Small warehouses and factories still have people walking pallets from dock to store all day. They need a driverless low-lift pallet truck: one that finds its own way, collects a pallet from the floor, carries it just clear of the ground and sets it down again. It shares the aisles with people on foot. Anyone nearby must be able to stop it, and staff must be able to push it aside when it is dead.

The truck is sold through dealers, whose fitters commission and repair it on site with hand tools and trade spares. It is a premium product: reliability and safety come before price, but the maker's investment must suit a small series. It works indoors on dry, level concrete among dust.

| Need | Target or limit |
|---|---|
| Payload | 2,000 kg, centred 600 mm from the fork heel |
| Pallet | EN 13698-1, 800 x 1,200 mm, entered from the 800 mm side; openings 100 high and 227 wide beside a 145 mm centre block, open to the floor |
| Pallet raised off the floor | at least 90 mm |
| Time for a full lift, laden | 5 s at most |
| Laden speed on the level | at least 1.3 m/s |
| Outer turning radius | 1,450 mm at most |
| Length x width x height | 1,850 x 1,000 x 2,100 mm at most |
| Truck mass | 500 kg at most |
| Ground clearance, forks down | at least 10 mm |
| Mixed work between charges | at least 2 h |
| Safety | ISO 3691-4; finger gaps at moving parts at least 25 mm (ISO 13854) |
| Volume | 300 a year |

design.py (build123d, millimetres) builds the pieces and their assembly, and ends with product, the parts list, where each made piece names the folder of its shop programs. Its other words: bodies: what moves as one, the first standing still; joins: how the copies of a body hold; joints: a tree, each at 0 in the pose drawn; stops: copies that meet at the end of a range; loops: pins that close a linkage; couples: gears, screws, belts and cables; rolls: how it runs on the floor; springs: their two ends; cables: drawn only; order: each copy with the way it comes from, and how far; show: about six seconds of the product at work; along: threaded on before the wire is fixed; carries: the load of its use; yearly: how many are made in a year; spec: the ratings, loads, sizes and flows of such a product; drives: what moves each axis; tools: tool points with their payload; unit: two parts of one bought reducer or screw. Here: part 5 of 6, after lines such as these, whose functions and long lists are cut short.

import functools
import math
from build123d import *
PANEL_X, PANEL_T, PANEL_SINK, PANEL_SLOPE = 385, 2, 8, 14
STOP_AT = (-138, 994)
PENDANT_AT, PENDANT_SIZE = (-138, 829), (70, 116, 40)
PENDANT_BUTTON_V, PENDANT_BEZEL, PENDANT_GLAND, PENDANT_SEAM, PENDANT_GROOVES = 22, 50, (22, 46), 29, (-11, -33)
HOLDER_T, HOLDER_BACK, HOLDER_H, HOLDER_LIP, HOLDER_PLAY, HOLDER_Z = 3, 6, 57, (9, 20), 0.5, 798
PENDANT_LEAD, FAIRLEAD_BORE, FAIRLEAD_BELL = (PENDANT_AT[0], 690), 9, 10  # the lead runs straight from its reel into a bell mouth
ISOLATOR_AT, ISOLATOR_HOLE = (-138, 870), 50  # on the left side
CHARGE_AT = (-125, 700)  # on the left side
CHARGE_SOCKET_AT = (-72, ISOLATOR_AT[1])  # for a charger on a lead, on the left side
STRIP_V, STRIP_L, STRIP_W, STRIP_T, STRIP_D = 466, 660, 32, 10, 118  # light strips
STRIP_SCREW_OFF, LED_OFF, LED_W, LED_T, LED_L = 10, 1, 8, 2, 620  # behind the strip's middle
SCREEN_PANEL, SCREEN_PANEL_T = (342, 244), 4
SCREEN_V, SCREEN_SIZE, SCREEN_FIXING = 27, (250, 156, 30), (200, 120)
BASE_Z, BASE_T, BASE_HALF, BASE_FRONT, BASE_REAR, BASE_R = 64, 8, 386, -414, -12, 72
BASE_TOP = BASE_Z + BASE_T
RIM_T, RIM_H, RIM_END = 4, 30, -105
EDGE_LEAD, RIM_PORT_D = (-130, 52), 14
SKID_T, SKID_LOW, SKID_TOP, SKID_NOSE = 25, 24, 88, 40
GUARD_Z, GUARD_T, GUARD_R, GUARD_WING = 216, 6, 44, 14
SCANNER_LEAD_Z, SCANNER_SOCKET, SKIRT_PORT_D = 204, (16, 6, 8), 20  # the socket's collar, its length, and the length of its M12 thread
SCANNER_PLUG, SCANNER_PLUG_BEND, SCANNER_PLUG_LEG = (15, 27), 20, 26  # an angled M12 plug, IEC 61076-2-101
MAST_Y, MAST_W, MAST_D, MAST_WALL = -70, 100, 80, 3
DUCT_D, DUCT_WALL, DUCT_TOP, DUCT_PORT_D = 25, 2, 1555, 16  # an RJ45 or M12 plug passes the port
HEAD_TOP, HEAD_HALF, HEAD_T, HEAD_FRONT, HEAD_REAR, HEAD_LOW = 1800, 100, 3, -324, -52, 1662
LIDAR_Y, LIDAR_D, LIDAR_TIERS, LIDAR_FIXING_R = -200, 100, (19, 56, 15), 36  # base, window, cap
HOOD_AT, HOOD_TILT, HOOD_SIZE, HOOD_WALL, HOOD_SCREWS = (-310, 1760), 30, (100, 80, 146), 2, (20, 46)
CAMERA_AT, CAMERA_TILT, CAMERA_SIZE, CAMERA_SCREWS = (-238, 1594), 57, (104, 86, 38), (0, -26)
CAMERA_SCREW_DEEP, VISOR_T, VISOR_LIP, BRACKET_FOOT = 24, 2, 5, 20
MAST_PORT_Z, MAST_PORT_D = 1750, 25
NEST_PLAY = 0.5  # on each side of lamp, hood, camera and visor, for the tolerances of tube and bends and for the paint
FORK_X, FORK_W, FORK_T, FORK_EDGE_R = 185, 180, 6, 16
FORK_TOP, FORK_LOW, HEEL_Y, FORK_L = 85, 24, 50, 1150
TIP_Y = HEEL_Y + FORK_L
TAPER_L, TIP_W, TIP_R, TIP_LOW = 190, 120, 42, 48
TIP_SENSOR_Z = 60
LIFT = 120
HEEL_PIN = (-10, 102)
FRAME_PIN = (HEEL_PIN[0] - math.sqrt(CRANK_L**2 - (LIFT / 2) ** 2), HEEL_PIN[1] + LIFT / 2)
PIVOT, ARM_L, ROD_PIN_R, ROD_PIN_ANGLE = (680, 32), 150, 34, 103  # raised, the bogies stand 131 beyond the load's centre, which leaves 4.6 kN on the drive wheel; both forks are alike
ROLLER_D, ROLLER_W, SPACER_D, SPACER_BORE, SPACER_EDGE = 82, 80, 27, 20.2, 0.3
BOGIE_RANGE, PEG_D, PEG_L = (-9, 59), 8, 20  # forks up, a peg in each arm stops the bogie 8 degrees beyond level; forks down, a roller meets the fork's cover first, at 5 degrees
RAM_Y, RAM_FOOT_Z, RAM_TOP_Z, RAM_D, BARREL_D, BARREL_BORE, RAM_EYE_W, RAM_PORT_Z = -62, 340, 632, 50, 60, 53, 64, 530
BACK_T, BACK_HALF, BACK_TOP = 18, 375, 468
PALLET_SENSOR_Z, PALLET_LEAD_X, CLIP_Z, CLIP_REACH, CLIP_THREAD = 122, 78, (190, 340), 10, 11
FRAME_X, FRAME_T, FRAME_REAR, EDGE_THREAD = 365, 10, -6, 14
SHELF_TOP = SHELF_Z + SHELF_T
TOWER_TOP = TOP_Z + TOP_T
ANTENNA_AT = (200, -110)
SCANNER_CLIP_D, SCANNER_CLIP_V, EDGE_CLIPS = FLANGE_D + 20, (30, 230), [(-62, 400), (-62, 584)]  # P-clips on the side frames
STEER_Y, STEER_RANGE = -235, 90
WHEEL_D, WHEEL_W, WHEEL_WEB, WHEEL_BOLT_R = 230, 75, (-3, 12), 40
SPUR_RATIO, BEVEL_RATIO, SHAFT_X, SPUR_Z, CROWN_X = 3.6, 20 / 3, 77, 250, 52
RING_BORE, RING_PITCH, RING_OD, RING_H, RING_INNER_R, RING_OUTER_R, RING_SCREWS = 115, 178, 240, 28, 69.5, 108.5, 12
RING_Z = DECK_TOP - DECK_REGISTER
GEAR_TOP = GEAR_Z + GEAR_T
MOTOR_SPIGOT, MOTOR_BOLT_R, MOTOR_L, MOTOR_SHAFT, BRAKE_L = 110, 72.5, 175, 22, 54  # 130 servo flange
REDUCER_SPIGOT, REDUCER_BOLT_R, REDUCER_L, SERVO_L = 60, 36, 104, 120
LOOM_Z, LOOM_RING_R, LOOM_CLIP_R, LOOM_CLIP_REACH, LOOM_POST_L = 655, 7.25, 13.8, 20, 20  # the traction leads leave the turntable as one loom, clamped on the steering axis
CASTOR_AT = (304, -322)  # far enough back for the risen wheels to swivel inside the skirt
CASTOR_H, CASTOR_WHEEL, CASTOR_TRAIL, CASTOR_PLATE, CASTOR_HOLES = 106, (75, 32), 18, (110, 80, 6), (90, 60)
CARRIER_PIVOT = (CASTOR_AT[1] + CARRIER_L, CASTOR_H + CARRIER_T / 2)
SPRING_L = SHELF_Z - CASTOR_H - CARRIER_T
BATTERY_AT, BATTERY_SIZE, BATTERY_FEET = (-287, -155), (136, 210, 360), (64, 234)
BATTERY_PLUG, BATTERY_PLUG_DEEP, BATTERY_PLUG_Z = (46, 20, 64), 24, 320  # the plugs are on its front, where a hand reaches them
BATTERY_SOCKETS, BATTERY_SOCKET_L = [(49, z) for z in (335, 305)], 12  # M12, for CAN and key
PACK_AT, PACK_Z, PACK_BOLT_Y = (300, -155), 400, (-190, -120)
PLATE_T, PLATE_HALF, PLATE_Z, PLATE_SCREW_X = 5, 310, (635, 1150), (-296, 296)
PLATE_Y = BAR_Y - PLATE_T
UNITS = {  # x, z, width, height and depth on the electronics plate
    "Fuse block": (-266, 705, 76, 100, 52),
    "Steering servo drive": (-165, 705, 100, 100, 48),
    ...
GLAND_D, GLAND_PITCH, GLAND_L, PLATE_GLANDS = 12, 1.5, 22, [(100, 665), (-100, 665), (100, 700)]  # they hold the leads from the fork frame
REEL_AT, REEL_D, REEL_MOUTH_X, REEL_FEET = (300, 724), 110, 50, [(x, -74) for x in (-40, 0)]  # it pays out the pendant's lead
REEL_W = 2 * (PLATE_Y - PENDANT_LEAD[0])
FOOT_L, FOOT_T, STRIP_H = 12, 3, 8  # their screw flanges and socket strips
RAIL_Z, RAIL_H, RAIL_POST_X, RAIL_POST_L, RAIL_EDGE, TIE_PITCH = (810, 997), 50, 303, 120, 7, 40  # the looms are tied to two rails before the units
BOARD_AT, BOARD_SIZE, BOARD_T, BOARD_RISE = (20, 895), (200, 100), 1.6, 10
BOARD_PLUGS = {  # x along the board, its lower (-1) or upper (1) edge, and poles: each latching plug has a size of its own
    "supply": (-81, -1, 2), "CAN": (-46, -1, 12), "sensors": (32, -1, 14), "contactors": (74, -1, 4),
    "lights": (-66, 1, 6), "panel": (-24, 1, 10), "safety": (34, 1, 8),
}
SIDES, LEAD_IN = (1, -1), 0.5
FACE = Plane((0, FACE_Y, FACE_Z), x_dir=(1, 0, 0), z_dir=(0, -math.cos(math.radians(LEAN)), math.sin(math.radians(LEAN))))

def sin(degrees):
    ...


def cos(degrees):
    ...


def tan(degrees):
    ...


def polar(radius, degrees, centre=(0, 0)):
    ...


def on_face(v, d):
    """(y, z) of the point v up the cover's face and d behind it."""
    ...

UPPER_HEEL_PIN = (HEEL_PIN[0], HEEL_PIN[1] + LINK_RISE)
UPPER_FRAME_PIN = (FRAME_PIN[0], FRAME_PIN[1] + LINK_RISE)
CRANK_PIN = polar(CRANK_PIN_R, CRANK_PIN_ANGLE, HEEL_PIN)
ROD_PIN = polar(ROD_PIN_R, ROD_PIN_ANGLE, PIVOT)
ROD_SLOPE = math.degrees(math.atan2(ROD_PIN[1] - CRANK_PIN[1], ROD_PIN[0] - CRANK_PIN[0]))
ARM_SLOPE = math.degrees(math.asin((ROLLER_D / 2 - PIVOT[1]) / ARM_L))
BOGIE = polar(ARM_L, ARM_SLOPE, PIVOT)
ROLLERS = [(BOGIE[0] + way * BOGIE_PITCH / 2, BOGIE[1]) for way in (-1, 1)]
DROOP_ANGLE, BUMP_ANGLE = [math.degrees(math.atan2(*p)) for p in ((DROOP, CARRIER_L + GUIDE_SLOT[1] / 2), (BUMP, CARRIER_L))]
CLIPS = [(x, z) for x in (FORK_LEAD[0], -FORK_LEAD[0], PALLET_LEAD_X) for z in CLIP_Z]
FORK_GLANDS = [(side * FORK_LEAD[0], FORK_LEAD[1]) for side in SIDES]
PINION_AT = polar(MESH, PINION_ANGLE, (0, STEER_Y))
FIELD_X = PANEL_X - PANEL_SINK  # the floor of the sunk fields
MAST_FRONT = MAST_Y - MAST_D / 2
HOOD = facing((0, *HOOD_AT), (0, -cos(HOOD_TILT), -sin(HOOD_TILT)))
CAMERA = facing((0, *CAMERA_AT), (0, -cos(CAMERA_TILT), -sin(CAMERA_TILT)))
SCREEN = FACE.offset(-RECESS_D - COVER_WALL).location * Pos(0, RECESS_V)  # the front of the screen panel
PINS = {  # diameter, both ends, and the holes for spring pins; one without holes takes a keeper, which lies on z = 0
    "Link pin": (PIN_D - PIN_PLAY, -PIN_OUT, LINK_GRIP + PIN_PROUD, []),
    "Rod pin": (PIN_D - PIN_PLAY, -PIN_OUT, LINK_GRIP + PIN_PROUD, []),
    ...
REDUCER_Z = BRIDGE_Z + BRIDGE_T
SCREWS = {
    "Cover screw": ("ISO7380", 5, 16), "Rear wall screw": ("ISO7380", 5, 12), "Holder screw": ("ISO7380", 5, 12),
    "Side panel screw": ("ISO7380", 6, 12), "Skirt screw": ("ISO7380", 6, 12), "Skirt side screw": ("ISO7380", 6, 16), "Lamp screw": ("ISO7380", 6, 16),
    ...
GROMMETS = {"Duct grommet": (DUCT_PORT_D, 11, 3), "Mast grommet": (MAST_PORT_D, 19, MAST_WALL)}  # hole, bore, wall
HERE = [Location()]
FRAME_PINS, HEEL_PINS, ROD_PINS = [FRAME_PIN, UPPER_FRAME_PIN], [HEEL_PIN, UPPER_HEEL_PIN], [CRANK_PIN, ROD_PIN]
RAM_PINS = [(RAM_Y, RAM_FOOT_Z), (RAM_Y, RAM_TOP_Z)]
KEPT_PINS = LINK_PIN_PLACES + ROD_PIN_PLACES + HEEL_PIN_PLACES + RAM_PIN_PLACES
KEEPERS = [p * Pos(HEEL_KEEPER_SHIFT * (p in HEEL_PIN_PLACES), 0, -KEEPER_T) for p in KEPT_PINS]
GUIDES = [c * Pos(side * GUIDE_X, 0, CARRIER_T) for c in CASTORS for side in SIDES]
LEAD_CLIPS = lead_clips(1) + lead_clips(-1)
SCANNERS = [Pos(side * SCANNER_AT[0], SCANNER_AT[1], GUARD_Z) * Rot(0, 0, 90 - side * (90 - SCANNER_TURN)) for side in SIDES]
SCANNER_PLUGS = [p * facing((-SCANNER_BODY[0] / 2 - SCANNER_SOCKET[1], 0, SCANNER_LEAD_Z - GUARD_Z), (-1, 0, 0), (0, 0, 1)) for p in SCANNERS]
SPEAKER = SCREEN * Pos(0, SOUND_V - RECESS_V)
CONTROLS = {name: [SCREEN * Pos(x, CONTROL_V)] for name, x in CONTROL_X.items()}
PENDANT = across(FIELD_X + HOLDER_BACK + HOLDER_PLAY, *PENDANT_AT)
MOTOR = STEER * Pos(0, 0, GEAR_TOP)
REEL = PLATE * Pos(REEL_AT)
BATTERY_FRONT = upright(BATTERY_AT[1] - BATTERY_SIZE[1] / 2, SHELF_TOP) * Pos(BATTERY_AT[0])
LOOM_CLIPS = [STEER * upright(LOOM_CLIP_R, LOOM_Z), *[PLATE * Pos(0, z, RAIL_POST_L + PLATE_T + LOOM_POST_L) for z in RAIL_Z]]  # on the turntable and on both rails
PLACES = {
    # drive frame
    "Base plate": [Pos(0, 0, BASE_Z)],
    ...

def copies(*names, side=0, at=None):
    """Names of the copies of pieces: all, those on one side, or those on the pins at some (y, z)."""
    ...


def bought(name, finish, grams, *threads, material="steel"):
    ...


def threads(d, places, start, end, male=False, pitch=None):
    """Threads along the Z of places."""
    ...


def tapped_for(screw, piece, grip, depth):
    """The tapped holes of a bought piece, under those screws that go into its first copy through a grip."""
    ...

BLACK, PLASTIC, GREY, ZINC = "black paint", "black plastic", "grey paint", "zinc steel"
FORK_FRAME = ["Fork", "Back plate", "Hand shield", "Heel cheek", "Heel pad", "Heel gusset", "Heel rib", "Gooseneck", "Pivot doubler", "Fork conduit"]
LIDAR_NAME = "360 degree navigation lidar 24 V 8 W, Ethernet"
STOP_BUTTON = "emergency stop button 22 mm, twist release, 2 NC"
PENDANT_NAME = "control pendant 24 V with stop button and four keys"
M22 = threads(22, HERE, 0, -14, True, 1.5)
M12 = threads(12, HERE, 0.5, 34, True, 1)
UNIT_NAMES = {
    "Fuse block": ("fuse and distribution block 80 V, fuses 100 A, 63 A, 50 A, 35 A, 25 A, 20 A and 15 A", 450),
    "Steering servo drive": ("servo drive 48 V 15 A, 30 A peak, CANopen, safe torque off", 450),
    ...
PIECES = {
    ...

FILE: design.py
    "Corner scanner": bought("safety laser scanner 24 V 4 W, 270 degrees", PLASTIC, 300, tapped_for("Scanner screw", "Corner scanner", GUARD_T, 12),
                             threads(12, [SCANNERS[0].inverse() * SCANNER_PLUGS[0]], 0, SCANNER_SOCKET[2], True, 1), material="PC"),
    "Scanner plug": bought("angled M12 plug, 8 sockets, moulded on its lead", PLASTIC, 20, threads(12, HERE, 0, SCANNER_SOCKET[2], False, 1), material="TPU"),
    "Lidar base": bought(LIDAR_NAME, "aluminium", 300, tapped_for("Lidar screw", "Lidar base", HEAD_T, 10), material="aluminium"),
    "Lidar window": bought(LIDAR_NAME, PLASTIC, 400, material="PC"),
    "Lidar cap": bought(LIDAR_NAME, "aluminium", 130, material="aluminium"),
    "Spot lamp": bought("blue LED warning spot lamp 24 V 8 W", BLACK, 450, tapped_for("Lamp screw", "Spot lamp", HEAD_T + HOOD_WALL + 2 * NEST_PLAY, 12), material="aluminium"),
    "Camera": bought("3D obstacle camera 24 V 6 W, Ethernet", "white paint", 450, tapped_for("Camera screw", "Camera", HEAD_T + VISOR_T + 2 * NEST_PLAY, 10), material="aluminium"),
    "Antenna": bought("Wi-Fi and 4G antenna, M12 x 1 stud", PLASTIC, 40, threads(12, HERE, 0, -12, True, 1), material="ABS"),
    "Touch screen": bought("touch screen 10.1 inch, 12 V 8 W", PLASTIC, 900, tapped_for("Screen screw", "Touch screen", SCREEN_PANEL_T, 10), material="aluminium"),
    "Mode selector": bought("selector switch 22 mm, off, manual and automatic, four contacts", PLASTIC, 50, M22, material="PA6"),
    "Service socket": bought("USB panel socket 22 mm", PLASTIC, 20, M22, material="PA6"),
    "Card reader": bought("RFID card reader 22 mm, 5 V USB", PLASTIC, 35, M22, material="PA6"),
    "Start button": bought("lit push button 22 mm, 24 V, 1 NO", "white plastic", 25, M22, material="PA6"),
    "Reset button": bought("push button 22 mm, 1 NO", PLASTIC, 25, M22, material="PA6"),
    "Panel nut": bought("ring nut M22 x 1.5", PLASTIC, 2, threads(22, HERE, 0, 6, False, 1.5), material="PA6"),
    "Stop button body": bought(STOP_BUTTON, PLASTIC, 35, M22, material="PA6"),
    "Stop button head": bought(STOP_BUTTON, "#c0392b plastic", 15, material="PA6"),
    "Pendant": bought(PENDANT_NAME, "light grey plastic", 260, material="ABS"),
    "Pendant button": bought(PENDANT_NAME, "#c0392b plastic", 10, material="ABS"),
    "Cable reel": bought("spring cable reel with slip rings and ratchet, 8 cores, 2.5 m", PLASTIC, 600, material="ABS"),
    "Fairlead": bought("bell-mouthed cable fairlead M22 x 1.5, bore 9", PLASTIC, 10, M22, material="acetal (POM)"),
    "LED tape": bought("LED tape 24 V 6 W, 620 x 8, self-adhesive", "white plastic", 12, material="silicone"),
    "Loudspeaker": bought("loudspeaker 52 square, 8 ohm, 5 W", PLASTIC, 90),
    "Lift switch": bought("inductive proximity switch M12 x 1, 24 V PNP, 8 mm, non-flush", "nickel", 25, M12, material="brass"),
    "Home switch": bought("inductive proximity switch M12 x 1, 24 V PNP, 4 mm", "nickel", 25, M12, material="brass"),
    "Fork tip sensor": bought("photoelectric sensor M12 x 1, 24 V PNP, 300 mm", "nickel", 25, M12, material="brass"),
    "Pallet sensor": bought("photoelectric sensor M12 x 1, 24 V PNP, background suppression, 25 mm", "nickel", 25, M12, material="brass"),
    "Sensor nut": {"bought": "ISO4035 M12x1"},
    # supply and electronics
    "Battery": bought("lithium iron phosphate battery 51.2 V 30 Ah, 100 A, 150 A for 10 s, with protection, thermistors, key input, CAN and wake-up by the charger", "dark grey paint", 16000),
    "Battery plug": bought("keyed battery plug 120 A, two poles, for 25 mm2", "grey plastic", 90, material="PC"),
    "Charge socket": bought("charging socket 22 mm, 80 V 30 A, two touch-proof poles, with cap", PLASTIC, 35, M22, material="PA6"),
    "Isolator": bought("battery isolator 80 V 200 A, lockable", "#c0392b plastic", 350, tapped_for("Isolator screw", "Isolator", PANEL_T, 12), material="PA6"),
    "Charge contacts": bought("charging contact block 80 V 40 A, two poles", PLASTIC, 300, tapped_for("Contact block screw", "Charge contacts", PANEL_T, 12), material="PA6"),
    "Rail post": bought("hexagon standoff M6 x 120, male and female", ZINC, 80, threads(6, HERE, 0, -6, True), threads(6, HERE, RAIL_POST_L, RAIL_POST_L - 12)),
    "Loom post": bought("hexagon standoff M6 x 20, male and female", ZINC, 12, threads(6, HERE, 0, -6, True), threads(6, HERE, LOOM_POST_L, LOOM_POST_L - 12)),
    "Loom clamp": bought("cushioned clamp for a 22 mm loom, steel and EPDM, M6", ZINC, 17),
    "Loom guide": bought("nylon guide loop, 25 mm bore, rounded edges, M6", PLASTIC, 3, material="PA6"),
    **{name: bought(what, PLASTIC if "contactor" in name else "aluminium", grams, material="aluminium") for name, (what, grams) in UNIT_NAMES.items()},
    "Standoff": bought("hexagon standoff M3 x 10, male and female", "brass", 2, threads(3, HERE, 0, -6, True), threads(3, HERE, BOARD_RISE, BOARD_RISE - 6), material="brass"),
    **{name: {"bought": f"{standard} M{d}x{length}, with nylon patch", "finish": ZINC if name == "Small skirt screw" else "blackened steel"} for name, (standard, d, length) in SCREWS.items()},
    **{name: bought(f"split cable grommet, hole {hole}, bore {inside}, wall {wall}", "black rubber", 1, material="rubber EPDM") for name, (hole, inside, wall) in GROMMETS.items()},
    "Cable gland": bought("cable gland M12 x 1.5 for 3 to 6.5 mm", "nickel", 14, threads(GLAND_D, HERE, 0, -8, True, GLAND_PITCH), material="brass"),
    "Conduit bush": bought("ribbed insert for 12 x 12 x 2 tube, with a 4.5 cable hole", PLASTIC, 1, material="PA6"),
    "Lamp shim": bought("shim washer DIN 988 6 x 12 x 0.5", "steel", 0.3),
    "Rim bush": bought("split ribbed cable bush, hole 14, bore 6", PLASTIC, 1, material="PA6"),
    "Cable clip": bought("P-clip for 4 mm, steel, vinyl coated", PLASTIC, 3),
    "Lead clip": bought("P-clip for 5 mm, steel, vinyl coated", PLASTIC, 3),
    "Strip screw": {"bought": "TAPPING 2.9x9.5"},
}

# ================================================================ links and joints
HANDS = {"right": 1, "left": -1}
FORK_SENSOR_NUTS, GLANDS, FORK_CLIP_SCREWS = copies("Sensor nut")[3:], copies("Cable gland"), copies("Clip screw")[:len(CLIPS)]


def keepers(points, side=0):
    """The keepers of the pins at some (y, z)."""
    return [f"Pin keeper-{k + 1}" for k, place in enumerate(KEPT_PINS) for p in [place.position] if p.X * side >= 0 and any(math.dist((p.Y, p.Z), q) < 0.1 for q in points)]


def kept(points, side=0):
    """The pins at some (y, z), with their nipples, their keepers and the keepers' screws."""
    names = keepers(points, side)
    return copies("Link pin", "Rod pin", "Heel pin", "Ram pin", "Grease nipple", side=side, at=points) + names + [name.replace("Pin keeper", "Keeper screw") for name in names]


BODIES = {
    "frame": [],
    "crank": copies("Crank arm", "Crank tube") + copies("Pivot bush", "Heel hub", "Heel bush", "Rod bush", at=[FRAME_PIN, HEEL_PIN, CRANK_PIN]),
    "forks": copies(*FORK_FRAME, "Fork cover", "Fork cover screw", "Guard lip", "Bracket bush", "Fork tip sensor", "Pallet sensor", "Conduit bush", "Cable clip") + FORK_CLIP_SCREWS + FORK_SENSOR_NUTS + GLANDS[:2]
    + kept([*HEEL_PINS, RAM_PINS[1]]),
    "pendant": copies("Pendant", "Pendant button"),
    "barrel": ["Ram barrel-1"],
    "plunger": ["Ram plunger-1"],
    "turntable": copies("Slewing inner ring", "Inner ring screw", "Gearbox case", "Gear dowel", "Steering gear", "Stop pin", "Traction stator", "Traction brake", "Traction encoder", "Motor screw",
                        "Loom bracket", "Loom bracket screw") + ["Loom post-1", "Loom clamp-1", "Loom screw-1"],
    "drive wheel": copies("Drive wheel", "Gearbox output", "Wheel screw"),
    "gearbox shaft": ["Gearbox shaft-1"],
    "traction rotor": copies("Traction rotor", "Gearbox input"),
    "pinion": copies("Steering pinion", "Reducer output", "Pinion key", "Pinion washer", "Pinion screw"),
    "steering rotor": copies("Steering rotor", "Reducer input"),
}

for hand, side in HANDS.items():
    BODIES |= {
        f"{hand} link": copies("Upper link", side=side) + copies("Pivot bush", "Heel hub", "Heel bush", side=side, at=[UPPER_FRAME_PIN, UPPER_HEEL_PIN]),
        f"{hand} rod": copies("Clevis", "Rod nut", "Push rod", "Eye nut", "Rod eye", side=side) + kept([CRANK_PIN], side) + copies("Rod bush", side=side, at=[ROD_PIN]),
        f"{hand} bracket": copies("Roller bracket", "Bracket shim", "Pivot pin", "Flush nipple", "Bogie pin", "Bogie peg", side=side) + kept([ROD_PIN], side) + copies("Spring pin", side=side, at=[PIVOT, BOGIE]),
        f"{hand} bogie": copies("Bogie plate", "Bogie bush", "Roller axle", "Roller spacer", "Bearing inner ring", side=side) + copies("Spring pin", side=side, at=ROLLERS),
        **{f"{hand} roller {n}": copies("Load roller", "Bearing outer ring", side=side, at=[p]) for n, p in enumerate(ROLLERS, 1)},
        f"{hand} carrier": copies("Castor carrier", "Carrier bush", "Castor plate", "Castor screw", "Guide screw", side=side),
        f"{hand} castor": copies("Castor fork", side=side),
        f"{hand} castor wheel": copies("Castor wheel", side=side),  # its twin wheels turn as one
    }

X, Y, Z = [1, 0, 0], [0, 1, 0], [0, 0, 1]


def joint(name, on, moves, at, axis=X, kind="hinge", **words):
    return {"name": name, "type": kind, "on": on, "moves": moves, "at": list(at), "axis": axis, **words}


JOINTS = [
    joint("steering", "frame", "turntable", (0, STEER_Y, RING_Z + RING_H / 2), Z, range=[-STEER_RANGE, STEER_RANGE]),
    joint("traction", "turntable", "drive wheel", (CROWN_X, STEER_Y, WHEEL_D / 2)),
    joint("lift", "barrel", "plunger", (0, RAM_Y, RAM_PORT_Z), Z, "slide", range=[0, LIFT]),
    joint("gearbox shaft", "turntable", "gearbox shaft", (SHAFT_X, STEER_Y, SPUR_Z), Z),
    joint("traction rotor", "turntable", "traction rotor", (0, STEER_Y, GEAR_TOP), Z),
    joint("pinion", "frame", "pinion", (*PINION_AT, REDUCER_Z), Z),
    joint("steering rotor", "frame", "steering rotor", (*PINION_AT, REDUCER_Z + REDUCER_L), Z),
    joint("ram foot", "frame", "barrel", (0, *RAM_PINS[0])),
    joint("crank", "frame", "crank", (0, *FRAME_PIN)),
    joint("heel", "crank", "forks", (0, *HEEL_PIN)),
    joint("pendant", "frame", "pendant", PENDANT.position, Z, "slide", range=[0, HOLDER_H - 10], comes_out=True),
]
LOOPS = [{"between": ["plunger", "forks"], "at": [0, *RAM_PINS[1]], "axis": X}]
STOPS, SPRINGS = [{"joint": "pendant", "at": 0, "between": ["Pendant-1", "Pendant holder-1"]}], []
for k, (hand, side) in enumerate(HANDS.items(), 1):
    x, castor = side * FORK_X, (side * CASTOR_AT[0], CASTOR_AT[1])
    JOINTS += [
        joint(f"{hand} link", "frame", f"{hand} link", (x, *UPPER_FRAME_PIN)),
        joint(f"{hand} rod", "crank", f"{hand} rod", (x, *CRANK_PIN)),
        joint(f"{hand} bracket", "forks", f"{hand} bracket", (x, *PIVOT)),
        joint(f"{hand} bogie", f"{hand} bracket", f"{hand} bogie", (x, *BOGIE), range=list(BOGIE_RANGE), after={"lift": LIFT}),
        *[joint(f"{hand} roller {n}", f"{hand} bogie", f"{hand} roller {n}", (x, *p)) for n, p in enumerate(ROLLERS, 1)],
        joint(f"{hand} castor travel", "frame", f"{hand} carrier", (castor[0], *CARRIER_PIVOT), range=[-BUMP_ANGLE, DROOP_ANGLE]),
        joint(f"{hand} castor swivel", f"{hand} carrier", f"{hand} castor", (*castor, CASTOR_H - 10), Z),
        joint(f"{hand} castor wheel", f"{hand} castor", f"{hand} castor wheel", (castor[0], castor[1] + CASTOR_TRAIL, CASTOR_WHEEL[0] / 2)),
    ]
    LOOPS += [{"between": [f"{hand} link", "forks"], "at": [x, *UPPER_HEEL_PIN], "axis": X}, {"between": [f"{hand} rod", f"{hand} bracket"], "at": [x, *ROD_PIN], "axis": X}]
    STOPS += [{"joint": f"{hand} castor travel", "at": DROOP_ANGLE, "between": [f"Guide screw-{2 * k}", f"Shelf-{k}"]},
              {"joint": f"{hand} castor travel", "at": -BUMP_ANGLE, "between": [f"Castor carrier-{k}", f"Bump stop screw-{k}"]}]
    STOPS += [{"joint": f"{hand} bogie", "at": end, "between": [f"Bogie plate-{2 * k}", f"Bogie peg-{2 * k}"]} for end in BOGIE_RANGE]
    SPRINGS += [{"copy": f"Castor spring-{n}", "from": [f"{hand} carrier", list(GUIDES[n - 1].position)], "to": ["frame", list((GUIDES[n - 1] * Pos(0, 0, SPRING_L)).position)]} for n in (2 * k - 1, 2 * k)]


def joins(kind, *pairs):
    """Joins each copy of the first piece to its copy of the second: their lists run in step, or one has a single copy."""
    listed = []
    for a, b in pairs:
        a, b = [copies(x) if isinstance(x, str) else x for x in (a, b)]
        count = max(len(a), len(b))
        listed += [[a[k * len(a) // count], b[k * len(b) // count], kind] for k in range(count)]
    return listed


JOINS = joins(
    "weld",  # MIG fillets of 0.7 times the thinner plate, 8 mm all round the heel ribs, 6 mm on both sides of the forks' side walls at the heel; their beads aren't drawn
    ("Bumper rim", "Base plate"), ("Skid", "Base plate"), ("Castor guard", "Base plate"), ("Cheek", "Base plate"), ("Front tie", "Base plate"), ("Front tie", "Cheek"),
    ("Deck", "Cheek"), ("Deck beam", "Deck"), ("Deck beam", "Cheek"), ("Pivot lug", "Deck"), ("Ram lug", "Deck"), ("Switch bracket", "Deck"), ("Castor lug", "Base plate"),
    ("Battery catch", ["Bay wall-2"]), ("Shelf", "Cheek"), ("Shelf", "Side frame"),
    ("Side frame", "Base plate"), ("Bay wall", "Base plate"), ("Bay wall", "Side frame"), ("Cross bar", ["Side frame-1"]), ("Cross bar", ["Side frame-2"]),
    ("Top plate", "Side frame"), ("Lifting eye", "Top plate"), ("Crown strip", "Top plate"),
    ("Scanner guard", "Skirt"),
    ("Mast", "Mast foot"), ("Mast duct", "Mast foot"), ("Mast duct", "Mast"), ("Duct cap", "Mast duct"), ("Head", "Mast"), ("Head gusset", "Head"), ("Head gusset", "Mast"), ("Lamp yoke", "Head"), (copies("Right camera bracket", "Left camera bracket"), "Mast"),
    ("Fork", "Back plate"), ("Heel cheek", "Back plate"), ("Heel pad", "Heel cheek"), ("Heel gusset", "Fork"), ("Heel gusset", "Back plate"),
    ("Heel rib", "Back plate"), ("Gooseneck", "Back plate"), ("Pivot doubler", "Fork"), ("Fork conduit", "Fork"),
    ("Hand shield", "Back plate"), ("Crank arm", "Crank tube"),
) + joins(
    "press",
    ("Pivot bush", copies("Crank arm", "Upper link")), ("Heel hub", copies("Crank arm", "Upper link")), ("Heel bush", "Heel hub"), ("Rod bush", copies("Crank arm", "Rod eye")), ("Bracket bush", "Pivot doubler"),
    ("Battery plug", "Battery"), ("Carrier bush", "Castor carrier"), ("Bogie bush", "Bogie plate"), ("Conduit bush", "Fork conduit"), ("Rim bush", "Bumper rim"), ("Bearing outer ring", "Load roller"),
    ("Spring pin", 2 * copies("Roller bracket") + 2 * copies("Bogie plate")),
    ("Bogie peg", "Roller bracket"), ("Stop pin", "Steering gear"), ("Gear dowel", "Gearbox case"), ("Mast pin", "Top plate"), ("Pinion key", "Reducer output"),
) + joins(
    "snap", ("Duct grommet", "Duct cap"), ("Mast grommet", "Mast"),
) + joins(
    "glue", ("Safety edge", "Bumper rim"), ("Guard lip", "Back plate"), ("LED tape", ["Right side panel-1", "Left side panel-1"]),  # they hold by their own adhesive backs
)


# ================================================================ order of assembly
def put(names, way=Z, travel=None, side=0, at=None):
    """One step: a piece's copies, a list of copies, or a group."""
    names = names if isinstance(names, list) else [names] if names[0] == "@" else copies(names, side=side, at=at)
    if isinstance(way[0], list):
        return [{"put": names, "path": way}]
    return [{"put": names, "from": list(way), "travel": travel or 100}]


def fit(name, travel=40, way=1, only=None):
    """Steps that bring a piece's copies in along their own Z."""
    ways = {}
    for copy, place in zip(copies(name), PLACES[name]):
        if only is None or copy in only:
            ways.setdefault(tuple(round(way * c, 5) for c in Plane(place).z_dir), []).append(copy)
    return [step for direction, names in ways.items() for step in put(names, direction, travel)]


def from_sides(name, travel):
    return [step for copy, side in zip(copies(name), SIDES) for step in put([copy], [side, 0, 0], travel)]


def group(name, *steps):
    return [{"group": name, "steps": sum(steps, [])}]


DOWN, FRONT, LEFT = [0, 0, -1], [0, -1, 0], [-1, 0, 0]


def keep(points, side=0, way_out=None):
    """Keepers slide into their pins' slots, and are screwed on."""
    names, steps = keepers(points, side), []
    for copy, place in zip(copies("Pin keeper"), map(Plane, KEEPERS)):
        if copy in names:
            away = [list(place.z_dir * -20), *[way_out] * bool(way_out)]
            steps += put([copy], [list(place.x_dir * 4), *away]) + put([copy.replace("Pin keeper", "Keeper screw")], away)
    return steps


def pin_up(name, points, side=0, way=-1, way_out=None):
    """Pins go in from the middle (way -1) or from outside (1); then come their keepers and nipples."""
    _, start, end, _ = PINS[name]
    pins = [put(name, [way * s, 0, 0], end - min(start * way, 0) + 5, s, points) for s in ([side] if side else SIDES)]
    return sum(pins, []) + keep(points, side, way_out) + fit("Grease nipple", 20, 1, copies("Grease nipple", side=side, at=points))


def hub_steps(point, side):
    """A heel hub is pressed in up to its collar, and takes its bushes."""
    return put("Heel hub", [side, 0, 0], 55, side, [point]) + two("Heel bush", 35, side=side, at=[point])


def two(name, travel, **where):
    """Two copies that come in from the right and from the left."""
    return [step for copy, way in zip(copies(name, **where), (X, LEFT)) for step in put([copy], way, travel)]


def castor_steps(hand, side):
    return (group(f"{hand} carrier", put("Castor carrier", side=side), two("Carrier bush", 20, side=side), put("Castor spring", Z, 70, side)) + put(f"@{hand} carrier", FRONT, 320)
            + put(copies("Castor plate", "Castor fork", "Castor wheel", side=side), DOWN, 120) + put("Castor screw", DOWN, 20, side))


def fork_steps(hand, side):
    """Rollers, bogie, bracket and rod of one fork."""
    steps, along = [], [0, cos(ROD_SLOPE), sin(ROD_SLOPE)]
    for n, p in enumerate(ROLLERS, 1):
        rings = zip(*[copies(f"Bearing {ring} ring", side=side, at=[p]) for ring in ("outer", "inner")], (X, LEFT))
        steps += group(f"{hand} roller {n}", put("Load roller", side=side, at=[p]), *[put([outer, inner], way, 20) for outer, inner, way in rings], put("Roller axle", X, 120, side, [p]),
                       two("Roller spacer", 20, side=side, at=[p]))
    return (steps + group(f"{hand} bogie", put(f"@{hand} roller 1"), put(f"@{hand} roller 2"), two("Bogie plate", 20, side=side), two("Bogie bush", 20, side=side), put("Spring pin", Z, 45, side, ROLLERS))
            + group(f"{hand} rod", put("Push rod", side=side), put("Eye nut", along, 60, side), put("Rod eye", along, 40, side), put("Rod bush", X, 35, side, [ROD_PIN]),
                    fit("Rod nut", 60, -1, copies("Rod nut", side=side)), put("Clevis", [-c for c in along], 40, side))
            + group(f"{hand} bracket", put("Roller bracket", side=side),
                    put(f"@{hand} bogie"), put("Bogie pin", [side, 0, 0], 150, side), fit("Spring pin", 45, 1, copies("Spring pin", side=side, at=[BOGIE])), two("Bogie peg", 25, side=side),
                    put(f"@{hand} rod", FRONT, 60), pin_up("Rod pin", [ROD_PIN], side))
            + put(f"@{hand} bracket", DOWN, 120) + put("Bracket shim", DOWN, 50, side) + put("Pivot pin", [side, 0, 0], 190, side)
            + put("Spring pin", [0, sin(ARM_SLOPE), -cos(ARM_SLOPE)], 45, side, [PIVOT]) + two("Flush nipple", 15, side=side))


def clip_steps(which):
    clips = list(zip(copies("Lead clip"), copies("Clip screw")[len(CLIPS):], LEAD_CLIPS))[which]
    return [step for *names, place in clips for copy in names for step in put([copy], [list(Plane(place).z_dir * 20), [0, -400, 0]])]


def side_panel_steps(hand, side, *extras):
    out, strip = [side, 0, 0], "Light strip" if side > 0 else "Left light strip"
    return (group(f"{hand} side panel", put(f"{hand.title()} side panel"), put("LED tape", out, 10, side), put(strip, out, 20), fit("Strip screw", 15, 1, copies("Strip screw", side=side)),
                  put(copies("Stop button body", "Stop button head", side=side), out, 60), *extras, fit("Panel nut", 50, 1, copies("Panel nut", side=side, at=[STOP_AT, PENDANT_LEAD, CHARGE_SOCKET_AT])))
            + put(f"@{hand} side panel", [[0, 0, SKID_TOP - BASE_TOP], [80 * side, 0, 0]]))


ORDER = [
    # the drive frame is welded; the deck is milled when all that lies on it is in place, before shelves and side frames
    *put("Base plate"), *put("Castor guard", DOWN), *put("Bumper rim", FRONT, 340), *put("Cheek", Z, 50), *put("Front tie", FRONT, 50), *put("Deck", Z, 200),
    *put("Deck beam", Y, 100), *put(copies("Pivot lug")[:2], DOWN, 250), *put(copies("Pivot lug")[2:], Z, 200), *put("Ram lug", Z, 200), *put("Switch bracket"),
    *put("Castor lug"), *from_sides("Shelf", 220), *from_sides("Side frame", 60), *from_sides("Skid", 50),
    *put("Bay wall", Y, 50), *put("Battery catch"), *put("Cross bar", Y, 150), *put("Top plate"), *put("Lifting eye"), *put("Crown strip"),
    # castors
    *castor_steps("right", 1), *castor_steps("left", -1), *fit("Shoulder screw", 100), *fit("Guide screw", 100), *fit("Carrier nut", 20), *fit("Bump stop nut", 10), *fit("Bump stop screw", 75),
    # fork frame and linkage
    *group("fork frame", put("Back plate"), put("Fork", Y), put("Heel gusset", DOWN), from_sides("Heel cheek", 30), from_sides("Heel pad", 30), put("Heel rib", FRONT), put("Gooseneck", FRONT), put("Hand shield"),
           put("Pivot doubler", DOWN), *[put("Fork conduit", [[16 * side, 0, 0], [0, 0, -100]], side=side) for side in SIDES], fit("Bracket bush", 25, -1), fit("Conduit bush", 12),
           fit("Cable gland", 12, 1, GLANDS[:2]), fit("Cable clip", 10), fit("Clip screw", 12, 1, FORK_CLIP_SCREWS),
           fit("Fork tip sensor", 50, -1), fit("Pallet sensor", 50, -1), fit("Sensor nut", 40, 1, FORK_SENSOR_NUTS),
           fork_steps("right", 1), fork_steps("left", -1),
           group("crank", put("Crank tube"), from_sides("Crank arm", 30), fit("Pivot bush", 35, 1, BODIES["crank"]), fit("Rod bush", 35, 1, BODIES["crank"]), *[hub_steps(HEEL_PIN, side) for side in SIDES]),
           put("@crank", FRONT, 120),
           *[group(f"{hand} link", put("Upper link", side=side), fit("Pivot bush", 35, 1, BODIES[f"{hand} link"]), hub_steps(UPPER_HEEL_PIN, side)) + put(f"@{hand} link", FRONT, 80) for hand, side in HANDS.items()],
           pin_up("Heel pin", [HEEL_PIN], 0, 1, [0, 0, 100]), pin_up("Heel pin", [UPPER_HEEL_PIN], 0, 1, [0, -100, 0]), pin_up("Rod pin", [CRANK_PIN]), fit("Guard lip")),
    *put("@fork frame", Y, 320), *pin_up("Link pin", FRAME_PINS),
    *put(copies("Ram barrel", "Ram plunger"), FRONT, 450), *fit("Ram pin", 100, -1), *keep(RAM_PINS),
    *put("Fork cover"), *fit("Fork cover screw", 20),  # after levelling and greasing
    *fit("Lift switch", 30), *fit("Sensor nut", 35, 1, copies("Sensor nut")[:2]),
    # drive and steering unit
    *put(copies("Slewing outer ring", "Slewing inner ring"), [[0, 0, 40], [0, -350, 0]]), *put("Outer ring screw", [[0, 0, 60], [0, -350, 0]]),
    *group("wheel unit", put(copies("Gearbox case", "Gearbox input", "Gearbox shaft", "Gearbox output")), put("Drive wheel", LEFT), fit("Wheel screw", 70), fit("Gear dowel", 15)), *put("@wheel unit", DOWN, 330),
    *group("steering gear", put("Steering gear"), put("Stop pin", Z, 30)), *put("@steering gear", [[0, 0, 20], [0, -350, 0]]), *fit("Inner ring screw", 60),
    *put(copies("Traction stator", "Traction rotor", "Traction brake", "Traction encoder"), [[0, 0, 90], [0, -350, 0]]), *fit("Motor screw", 35),
    *put("Bridge post", Z, 70),
    *group("steering drive", put("Steering bridge"), put(copies("Reducer case", "Reducer input", "Reducer output", "Steering stator", "Steering rotor"), Z, 60), fit("Reducer screw", 50), fit("Pinion key", 10), put("Steering pinion", DOWN, 30),
           put("Pinion washer", DOWN, 10), fit("Pinion screw", 20), fit("Home switch", 30), fit("Sensor nut", 30, 1, ["Sensor nut-3"])),
    *put("@steering drive", [[0, 0, 50], [0, -200, 0]]), *fit("Bridge screw", 95),
    # supply and electronics
    *clip_steps(slice(2, None)), *put("Power pack", FRONT, 400), *fit("Power pack screw"), *clip_steps(slice(2)),
    *put("Battery", [[0, -18, 0], [0, 0, 45], [0, -400, 0]]), *put("Battery screw", Z, 450), *fit("Battery plug", 30),
    *group("electronics", put("Electronics plate"), fit("Cable gland", 12, 1, GLANDS[2:]), fit("Standoff", 10), fit("Vehicle controller"), fit("Board screw", 10), *[fit(name) for name in UNITS], fit("Unit screw", 12),
           fit("Cable reel", 60), fit("Reel screw", 15), fit("Rail post", 10), fit("Cable rail"), fit("Rail screw", 15)),
    *put("@electronics", FRONT, 350), *fit("Plate screw", 150), *put("Loom bracket", [[0, 0, 90], [0, -250, 0]]), *put("Loom bracket screw", [[0, 0, 110], [0, -250, 0]]),
    *fit("Loom post"), *fit("Loom clamp"), *fit("Loom guide"), *fit("Loom screw"), *put("Antenna", Z, 130),
    # mast and head
    *group("mast", put("Mast foot"), put("Mast"), put("Mast duct", FRONT), put("Duct cap", FRONT), put(copies("Right camera bracket", "Left camera bracket"), FRONT), put("Head"), put("Head gusset", Y), put("Lamp yoke", FRONT),
           fit("Duct grommet", 15), fit("Mast grommet", 15), put(copies("Lidar base", "Lidar window", "Lidar cap")), fit("Lidar screw", 15),
           group("lamp", put("Lamp hood"), fit("Spot lamp", 100, -1), put("Lamp shim", list(-Plane(HOOD).z_dir), 70)), put("@lamp", list(Plane(HOOD).z_dir), 120), fit("Lamp screw", 18),
           group("camera", put("Camera"), fit("Camera visor", 100)), put("@camera", list(Plane(CAMERA).z_dir), 80), fit("Camera screw", 15)),
    *put("@mast", FRONT, 300), *put("Mast pin", [[0, 0, 150], [0, -300, 0]]), *put("Mast screw", [[0, 0, 150], [0, -300, 0]]),
    # covers
    *put("Crown plate", Z, 130), *fit("Crown screw", 20), *put("Rear wall", [[0, 6, 0], [0, 0, 100], [0, 100, 0]]), *fit("Rear wall screw", 20),
    *side_panel_steps("right", 1, fit("Fairlead", 20)), *side_panel_steps("left", -1, fit("Charge contacts"), fit("Contact block screw", 15), fit("Isolator", 50), fit("Isolator screw", 15), fit("Charge socket")),
    *fit("Side panel screw", 20), *fit("Side panel bolt", 20),
    *put("Pendant holder", X, 40), *fit("Holder screw", 50), *put(copies("Pendant", "Pendant button"), [[0, 0, HOLDER_H], [60, 0, 0]]),
    *fit("Rim bush", 8, -1), *put("Safety edge", FRONT, 360),
    *group("skirt", put("Skirt"), put("Scanner guard"), *[put([copy], list(Plane(place).x_dir), 40) for copy, place in zip(copies("Corner scanner"), SCANNERS)], fit("Scanner screw", 15), fit("Scanner plug", 15)),
    *put("@skirt", FRONT, 320), *fit("Skirt screw", 20), *fit("Skirt side screw", 20), *fit("Small skirt screw", 20),
    *group("screen", put("Screen panel"), fit("Touch screen"), fit("Screen screw", 12), *[fit(name) for name in CONTROLS], fit("Panel nut", 30, 1, copies("Panel nut")[:len(CONTROLS)]), fit("Loudspeaker"), fit("Speaker screw", 10)),
    *group("cover", put("Front cover"), put("@screen", list(-FACE.z_dir), 80), fit("Screen panel screw", 30)), *put("@cover", FRONT, 400), *fit("Cover screw", 20),
]


# ================================================================ cables
def run(body, d, corners):
    """Points and directions of a cable that follows corners, bent to 3.3 diameters."""
    corners = [Vector(c) for c, before in zip(corners, [None, *corners]) if before is None or math.dist(c, before) > 0.01]
    ways = [(b - a).normalized() for a, b in zip(corners, corners[1:])]
    points, radius = [(corners[0], ways[0])], 3.3 * d
    for corner, u, w in zip(corners[1:], ways, ways[1:]):
        half = u.get_angle(w) / 2
        if half > 0.5:
            points += [(corner - u * radius * tan(half), u), (corner + (w - u).normalized() * radius * (1 / cos(half) - 1), (u + w).normalized()), (corner + w * radius * tan(half), w)]
    points.append((corners[-1], ways[-1]))
    return [[body, [round(c, 2) for c in p], [round(c, 4) for c in way]] for p, way in points]


def socket(unit, edge, along, rise=24, depth=28):
    """The end of a cable at the upper (1) or lower (-1) socket strip of a unit."""
    x, z, _, high, _ = UNITS[unit]
    return [(x + along, PLATE_Y - depth, z + edge * (high / 2 + STRIP_H + up)) for up in (0, rise)]


def plug(name, along=0):
    x, edge, _ = BOARD_PLUGS[name]
    return [(BOARD_AT[0] + x + along, PLATE_Y - BOARD_RISE - BOARD_T - 4, BOARD_AT[1] + edge * (BOARD_SIZE[1] / 2 + up)) for up in (-3, 22)]


def spot(place, x=0, y=0, z=0):
    return tuple((place * Pos(x, y, z)).position)


def lead(d, colour, start, end, lane=None, moving=()):
    """A cable between two ends. It runs across and then up or down in its lane, at a y before the electronics plate; moving is its part on another link."""
    (ax, _, az), (bx, _, bz) = start[-1], end[-1]
    square = [(bx, lane, az)] if min(abs(ax - bx), abs(az - bz)) > 7 * d else []
    between = [] if lane is None else [(ax, lane, az), *square, (bx, lane, bz)]
    through = run("frame", d, [*start, *between, *end[::-1]])
    if moving:
        through += run(moving[0], d, moving[1][::-1])
    return {"d": d, "finish": f"{colour} rubber", "through": through}


UNDER_PLATE, OVER_PLATE = PLATE_Z[0] - 20, PLATE_Z[1] + 26  # heights at which cables pass the plate
OVER_BATTERY, PACK_TOP, SERVO_TOP = SHELF_TOP + BATTERY_SIZE[2] + 35, PACK_Z + 186, REDUCER_Z + REDUCER_L + SERVO_L + 8
SOCKET_Y, CLIPPED_X = PLATE_Y - 28, FRAME_X - 4


def rising(x, y, low, high=UNDER_PLATE):
    return [(x, y, low), (x, y, high)]


def traction_lead(d, colour, start, place, motor_end):
    """It rises behind both rails and comes down before them, at its place round the loom's middle: clamped on the upper rail, free in
    the guide on the lower one, and clamped on the steering axis. So it only twists when the truck steers, and sweeps over nothing."""
    (x, y), loom_y, front = polar(LOOM_RING_R, place), spot(LOOM_CLIPS[1], z=LOOM_CLIP_R)[1], sin(place) < 0
    hanging = rising(x, loom_y + y, RAIL_Z[0] - 12, RAIL_Z[1] + RAIL_H / 2 + (36 if front else 24))
    at, high = motor_end[:-1] or (x, y), ENCODER_TOP + 12
    turning = [(*at, motor_end[-1]), (*at, high), (x, y, high), (x, y, LOOM_Z + 10 - GEAR_TOP)]
    return lead(d, colour, start, hanging, -212 if front else -222, ("turntable", [spot(MOTOR, *p) for p in turning]))


def battery_end(x, over):
    """From the battery's plug out to the front, and back over its top."""
    out = BATTERY_PLUG[2] - BATTERY_PLUG_DEEP
    rear, (x, y, z) = [spot(BATTERY_FRONT, x, BATTERY_PLUG_Z, out + further) for further in (0, 36)]
    return [rear, *rising(x, y, z, OVER_BATTERY), (*over, OVER_BATTERY)]


def battery_socket_end(k):
    rear, out = [spot(BATTERY_FRONT, *BATTERY_SOCKETS[k], BATTERY_SOCKET_L + further) for further in (0, 55 + 10 * k)]
    return [rear, *rising(*out, OVER_BATTERY + 10 * k)]


def fork_lead(start, gland, behind, lane, sensor_end):
    """It rises through its clips on the back plate, and hangs free from there to a gland in the electronics plate."""
    (x, _, _), y, top, (gland_x, gland_z) = sensor_end[-1], HEEL_Y - BACK_T - 3.5, CLIP_Z[1] + 30, PLATE_GLANDS[gland]
    held = [(gland_x, behind, UNDER_PLATE), (gland_x, behind, gland_z)]
    return lead(4, "black", start, held, lane, ("forks", [*sensor_end, (x, y, CLIP_Z[0] - 25), (x, y, top), (x, -10, top)]))


def tip_end(side):
    x, (lead_x, lead_z) = side * FORK_X, FORK_GLANDS[SIDES.index(side)]
    return [(x, TIP_Y - 42, TIP_SENSOR_Z), (x, TIP_Y - 90, TIP_SENSOR_Z), (lead_x, TIP_Y - TAPER_L - 40, lead_z), *rising(lead_x, -6, lead_z, PALLET_SENSOR_Z)]


def scanner_end(side):
    """From its plug over the castor's screws, and up the side frame's front post through two clips."""
    leg, (x, y, over) = [spot(SCANNER_PLUGS[SIDES.index(side)], SCANNER_PLUG_LEG + up, 0, SCANNER_PLUG_BEND) for up in (0, 17)]
    low, high = [(side * CLIPPED_X, *on_face(v, SCANNER_CLIP_D)) for v in (SCANNER_CLIP_V[0] - 20, SCANNER_CLIP_V[1] + 135)]
    return [leg, (x, y, over), (x - side * 4, low[1], over), low, high, (side * 290, *high[1:])]


def side_end(x, inward, y, z):
    return [(x, y, z), (math.copysign(inward, x), y, z)]


def lift_switch_end(k):
    x, y, z = spot(PLACES["Lift switch"][k], z=42)
    return [(x, y, z), *rising(x - 30 + 14 * k, y, z, UNDER_PLATE - 10)]


def control_end(name):
    return [spot(CONTROLS[name][0], z=-24)]


def down_the_mast(x):
    return [(x, MAST_Y, MAST_PORT_Z), (x, MAST_Y, OVER_PLATE)]


def lidar_end(x):
    return [(x, LIDAR_Y, HEAD_TOP), (x, LIDAR_Y, MAST_PORT_Z), *down_the_mast(x)]


def camera_end(x):
    back = [spot(CAMERA, x, 0, -CAMERA_SIZE[2] - out) for out in (0, 25)]
    return [*back, *rising(x, MAST_FRONT - DUCT_D / 2, back[1][2], OVER_PLATE - 8)]


def isolator_end(y, low):
    return rising(25 - FIELD_X, ISOLATOR_AT[0] + y, ISOLATOR_AT[1] - 20, low)


def under(d, colour, start, end):
    """A cable that runs along under the lowest row of units; its ends are (unit, along, depth)."""
    return lead(d, colour, *[socket(unit, -1, along, 3.5 * d, depth) for unit, along, depth in (start, end)])


LED_LEAD = on_face(STRIP_V, STRIP_D + LED_OFF)
LAMP_END = [spot(HOOD, 5, 0, 4), spot(HOOD, 5, 0, -16), (5, LIDAR_Y, MAST_PORT_Z), *down_the_mast(5)]
SCREEN_BACK = spot(SCREEN, 28, SCREEN_V, -12)
SCREEN_END = [SCREEN_BACK, *rising(SCREEN_BACK[0], SCREEN_BACK[1] + 30, SCREEN_BACK[2], RAIL_Z[1] - RAIL_H)]
REEL_MOUTH = spot(REEL, REEL_MOUTH_X, PENDANT_LEAD[1] - REEL_AT[1], REEL_W / 2)
PENDANT_END = [spot(PENDANT, 0, -PENDANT_SIZE[1] / 2 - PENDANT_GLAND[1] - down, PENDANT_SIZE[2] / 2) for down in (0, 2)]
EDGE_END = [*side_end(BASE_HALF + RIM_T, 322, *EDGE_LEAD), *rising(322, -78, EDGE_LEAD[1], SHELF_TOP + 20), *rising(CLIPPED_X, EDGE_CLIPS[0][0], 330, UNDER_PLATE + 5), (300, EDGE_CLIPS[0][0], UNDER_PLATE + 5)]
MOTOR_SOCKETS, ENCODER_TOP = (-77, MOTOR_L - 18), MOTOR_L + BRAKE_L + 28
PALLET_END = [(0, HEEL_Y - 42, PALLET_SENSOR_Z), (0, -8, PALLET_SENSOR_Z), (PALLET_LEAD_X, -8, PALLET_SENSOR_Z)]
PACK_PORT = (2 * PACK_AT[0] - FRAME_X + 14, PACK_AT[1] + 50)
HOME_END = rising(*spot(PLACES["Home switch"][0], z=42), LOOM_Z + 55)

# Rails. 48 V: the battery (51.2 V, 100 A, 150 A for 10 s) feeds the fuse block through the isolator; the mode selector switches it on and off by its key input.
#   100 A fuse and main contactor, 25 mm2. After them: 63 A fuse, traction drive (50 A, 100 A peak), 16 mm2, and three phases of 10 mm2 in free air;
#   35 A slow fuse, pump contactor and pump (30 A, 70 A at start), 10 mm2; 25 A fuse, steering drive (15 A, 30 A peak), 2.5 mm2. The pump runs only while the truck stands.
#   50 A fuse and charge contactor: charging contacts (40 A), 10 mm2. 15 A fuse: both converters.
#   20 A fuse and no contactor: charging socket (15 A), 2.5 mm2. A charger there wakes and charges a battery that has cut itself off.
# 24 V, 10 A: safety controller with both scanners, both tip sensors and the main contactor's coil; Ethernet switch; lidar and camera, each by a lead of its own; vehicle controller with its loads and sensors.
# 12 V, 8 A: navigation computer with screen, loudspeaker, card reader, service socket and antennas.
# Traction motor, its brake and its encoder hang on the traction drive; steering motor and encoder on the steering drive. One CAN bus links drives, battery, computer and both controllers.
# The vehicle controller switches pump and charge contactors, lowering valve, spot lamp and light strips; it reads lift, home and pallet sensors, start button and mode selector.
# Both stop buttons, the pendant, the safety edge, the scanners, the tip sensors, the mode selector and the safe channels of both encoders feed the safety controller, which repeats the tip signals to the vehicle controller.
#   It picks the scanners' fields by speed and steering angle. Forks first, where no scanner looks, and in manual mode it holds the truck to 0.3 m/s (ISO 3691-4).
#   At a trip the traction drive brakes along a watched ramp (safe stop 1); then main contactor, both drives' torque-off inputs and lowering valve drop, and the brake falls in.
#   The switch of the brake's hand release is in the torque-off circuit. In bends the computer holds the truck to 1 m/s2 sideways.
# The traction loom's cores are robot cable for 360 degrees a metre; full lock twists them by 90 degrees over 340 mm.
# Red and black leads of 7 to 10 mm and the traction phases are single cores; every other cable holds all the cores of its circuit. Most plugs and the cable ties aren't drawn
CABLES = [
    # 48 V
    lead(10, "red", isolator_end(-12, OVER_BATTERY), battery_end(-12, (25 - FIELD_X, ISOLATOR_AT[0] - 12))),
    lead(10, "red", isolator_end(10, UNITS["Fuse block"][1] + 98), socket("Fuse block", 1, -18, 40, 15)),
    lead(10, "black", socket("Fuse block", -1, -17), battery_end(12, (UNITS["Fuse block"][0] - 17, SOCKET_Y))),
    lead(10, "red", socket("Fuse block", 1, 18, 34, 16), socket("Main contactor", 1, -10, 34, 16), -228),
    lead(10, "red", socket("Main contactor", 1, 4, 60), socket("Fuse block", 1, 4, 60, 16), -228),
    under(8, "red", ("Fuse block", 18, 14), ("Traction servo drive", -28, 14)),
    under(8, "black", ("Fuse block", 18, 24), ("Traction servo drive", -16, 24)),
    under(7, "red", ("Fuse block", 6, 35), ("Pump contactor", -10, 35)),
    lead(7, "red", socket("Pump contactor", -1, 10, 27), rising(PACK_AT[0] - 18, SOCKET_Y, PACK_TOP, UNDER_PLATE + 5)),
    lead(7, "black", socket("Fuse block", 1, -7, 58), rising(PACK_AT[0] + 10, SOCKET_Y, PACK_TOP), -224),
    under(7, "orange", ("Fuse block", 18, 45), ("Steering servo drive", -28, 42)),
    lead(7, "red", socket("Charge contactor", -1, -10), side_end(10 - FIELD_X, 340, CHARGE_AT[0], CHARGE_AT[1] + 5), -200),
    lead(7, "black", socket("Fuse block", -1, -4, 24, 45), side_end(10 - FIELD_X, 328, CHARGE_AT[0], CHARGE_AT[1] - 5), -208),
    lead(7, "red", socket("Charge contactor", -1, 0, 14, 46), socket("Fuse block", 1, -11, 14, 46)),
    lead(7, "orange", socket("Fuse block", 1, -2, 24, 44), side_end(24 - FIELD_X, 325, *CHARGE_SOCKET_AT), -214),
    lead(6, "orange", socket("Fuse block", 1, 14, 24, 40), socket("Converter 24 V", -1, -28), -208),
    lead(6, "orange", socket("Converter 24 V", 1, -30, 15), socket("Converter 12 V", -1, 20, 15)),

    # motors and encoders
    *[traction_lead(7, "orange", socket("Traction servo drive", 1, x), place, (x, *MOTOR_SOCKETS)) for x, place in ((-8, 210), (0, 270), (8, 330))],
    traction_lead(4, "grey", socket("Traction servo drive", 1, -16), 150, (-45, 0, MOTOR_L + BRAKE_L)),
    traction_lead(6, "green", socket("Traction servo drive", 1, 16), 90, (ENCODER_TOP,)),
    traction_lead(6, "yellow", socket("Safety controller", 1, -2), 30, (ENCODER_TOP,)),
    lead(7, "orange", socket("Steering servo drive", 1, 28), rising(PINION_AT[0] + 6, PINION_AT[1], SERVO_TOP, PLATE_Z[0] + 40), -212),
    lead(5, "green", socket("Steering servo drive", 1, 12), rising(PINION_AT[0] - 8, PINION_AT[1], SERVO_TOP, PLATE_Z[0] + 20), -216),
    lead(5, "yellow", socket("Safety controller", -1, -28), rising(PINION_AT[0] + 14, PINION_AT[1], SERVO_TOP, PLATE_Z[0] + 20), -204),
    # 24 V and 12 V
    lead(4, "grey", socket("Converter 24 V", -1, 28), plug("supply"), -200),
    lead(5, "grey", socket("Converter 24 V", 1, 28), socket("Safety controller", 1, -36), -200),
    lead(5, "grey", socket("Converter 24 V", 1, 12, 34), socket("Ethernet switch", -1, -44), -200),
    lead(4, "grey", socket("Converter 24 V", 1, 0, 42), lidar_end(0.5), -220),
    lead(4, "grey", socket("Converter 24 V", 1, -12, 48), camera_end(3), -224),
    lead(5, "grey", socket("Converter 12 V", 1, 16), socket("Navigation computer", 1, -86)),
    # computer
    lead(5, "blue", socket("Navigation computer", -1, 88), socket("Ethernet switch", -1, -30), -212),
    lead(6, "blue", socket("Ethernet switch", 1, -30), lidar_end(-5), -212),
    lead(6, "blue", socket("Ethernet switch", 1, -44), camera_end(-2), -200),
    lead(6, "black", socket("Navigation computer", -1, 10), SCREEN_END, -226),
    lead(3, "black", socket("Navigation computer", 1, 10), [spot(SPEAKER, z=-32)], -208),
    lead(4, "black", socket("Navigation computer", -1, -30), control_end("Service socket"), -204),
    lead(4, "black", socket("Navigation computer", -1, 70), control_end("Card reader"), -220),
    lead(3, "black", socket("Navigation computer", 1, 86), rising(*ANTENNA_AT, TOWER_TOP - 12, OVER_PLATE + 10), -216),
    lead(3, "black", socket("Navigation computer", 1, -66), rising(-ANTENNA_AT[0], ANTENNA_AT[1], TOWER_TOP - 12, OVER_PLATE + 10), -200),
    # CAN bus
    lead(4, "purple", plug("CAN", -6), socket("Navigation computer", -1, 32, 15, 15), -200),
    lead(4, "purple", plug("CAN"), socket("Traction servo drive", 1, -45, 15, 15)),
    lead(4, "purple", socket("Traction servo drive", -1, -46, 40), socket("Steering servo drive", -1, 10, 40)),
    lead(4, "purple", plug("CAN", 6), battery_socket_end(0), -204),
    # stop circuit
    lead(5, "yellow", socket("Safety controller", 1, 34), side_end(FIELD_X - 44, 312, *STOP_AT), -200),
    lead(5, "yellow", socket("Safety controller", 1, -14, 44), side_end(44 - FIELD_X, 312, *STOP_AT), -220),
    lead(6, "black", socket("Safety controller", -1, 36), [spot(REEL, z=REEL_W)], -215),
    lead(6, "black", [REEL_MOUTH], side_end(FIELD_X + 4, FIELD_X - 14, *PENDANT_LEAD), moving=("pendant", PENDANT_END)),
    lead(5, "yellow", socket("Safety controller", -1, 26), scanner_end(1), -224),
    lead(5, "yellow", socket("Safety controller", -1, -20, 34), scanner_end(-1), -218),
    lead(5, "yellow", socket("Safety controller", -1, 16), EDGE_END, -204),
    lead(4, "yellow", socket("Safety controller", -1, -36, 15, 46), socket("Main contactor", 1, 10, 15, 46)),
    lead(4, "yellow", socket("Safety controller", -1, -10), socket("Traction servo drive", 1, 62), -200),
    lead(4, "yellow", socket("Traction servo drive", -1, -62, 18, 42), socket("Steering servo drive", -1, 28, 18, 42)),
    lead(4, "yellow", socket("Safety controller", 1, 10), control_end("Reset button"), -204),
    lead(4, "yellow", socket("Safety controller", 1, 16, 16, 50), [spot(CONTROLS["Mode selector"][0], 6, 0, -24)], -228),
    fork_lead(socket("Safety controller", -1, -14, 20, 52), 0, -68, -212, tip_end(1)),
    fork_lead(socket("Safety controller", -1, -4, 28, 52), 1, -68, -208, tip_end(-1)),
    # vehicle controller
    lead(4, "grey", plug("contactors", 2), socket("Pump contactor", 1, 0), -200),
    lead(4, "grey", plug("contactors", -2), socket("Charge contactor", 1, 0), -200),
    lead(6, "grey", plug("safety"), socket("Safety controller", 1, 22, 34), -204),
    lead(4, "grey", socket("Safety controller", -1, 4), rising(PACK_AT[0], PACK_AT[1] - 100, PACK_Z + 19, PLATE_Z[0] + 30), -228),
    lead(4, "grey", plug("lights"), LAMP_END, -208),
    lead(3, "grey", plug("lights", 4), side_end(PANEL_X, 335, *LED_LEAD), -208),
    lead(3, "grey", plug("lights", -4), side_end(-PANEL_X, 335, *LED_LEAD), -208),
    lead(4, "grey", plug("panel", 3), control_end("Start button"), -212),
    lead(4, "grey", plug("panel", -3), control_end("Mode selector"), -224),
    lead(4, "grey", [spot(CONTROLS["Mode selector"][0], -6, 0, -24)], battery_socket_end(1), -204),
    lead(4, "black", plug("sensors", -8), HOME_END, -204),
    lead(4, "black", plug("sensors", 3), lift_switch_end(0), -204),
    lead(4, "black", plug("sensors", 8), lift_switch_end(1), -200),
    fork_lead(plug("sensors", -3), 2, -52, -204, PALLET_END),
    lead(13, "black", rising(*PACK_PORT, PACK_Z + 50, RAM_PORT_Z), [(PACK_PORT[0] - 50, PACK_PORT[1], RAM_PORT_Z)], moving=("barrel", side_end(11, 30, PACK_PORT[1], RAM_PORT_Z))),
]

def lifted_to(lift):
    """The lift, with the angle at which the floor holds both bogies."""
    level = ARM_SLOPE + math.degrees(math.asin((PIVOT[1] + lift - ROLLER_D / 2) / ARM_L))
    return {"lift": lift, **{f"{hand} bogie": level for hand in HANDS}}
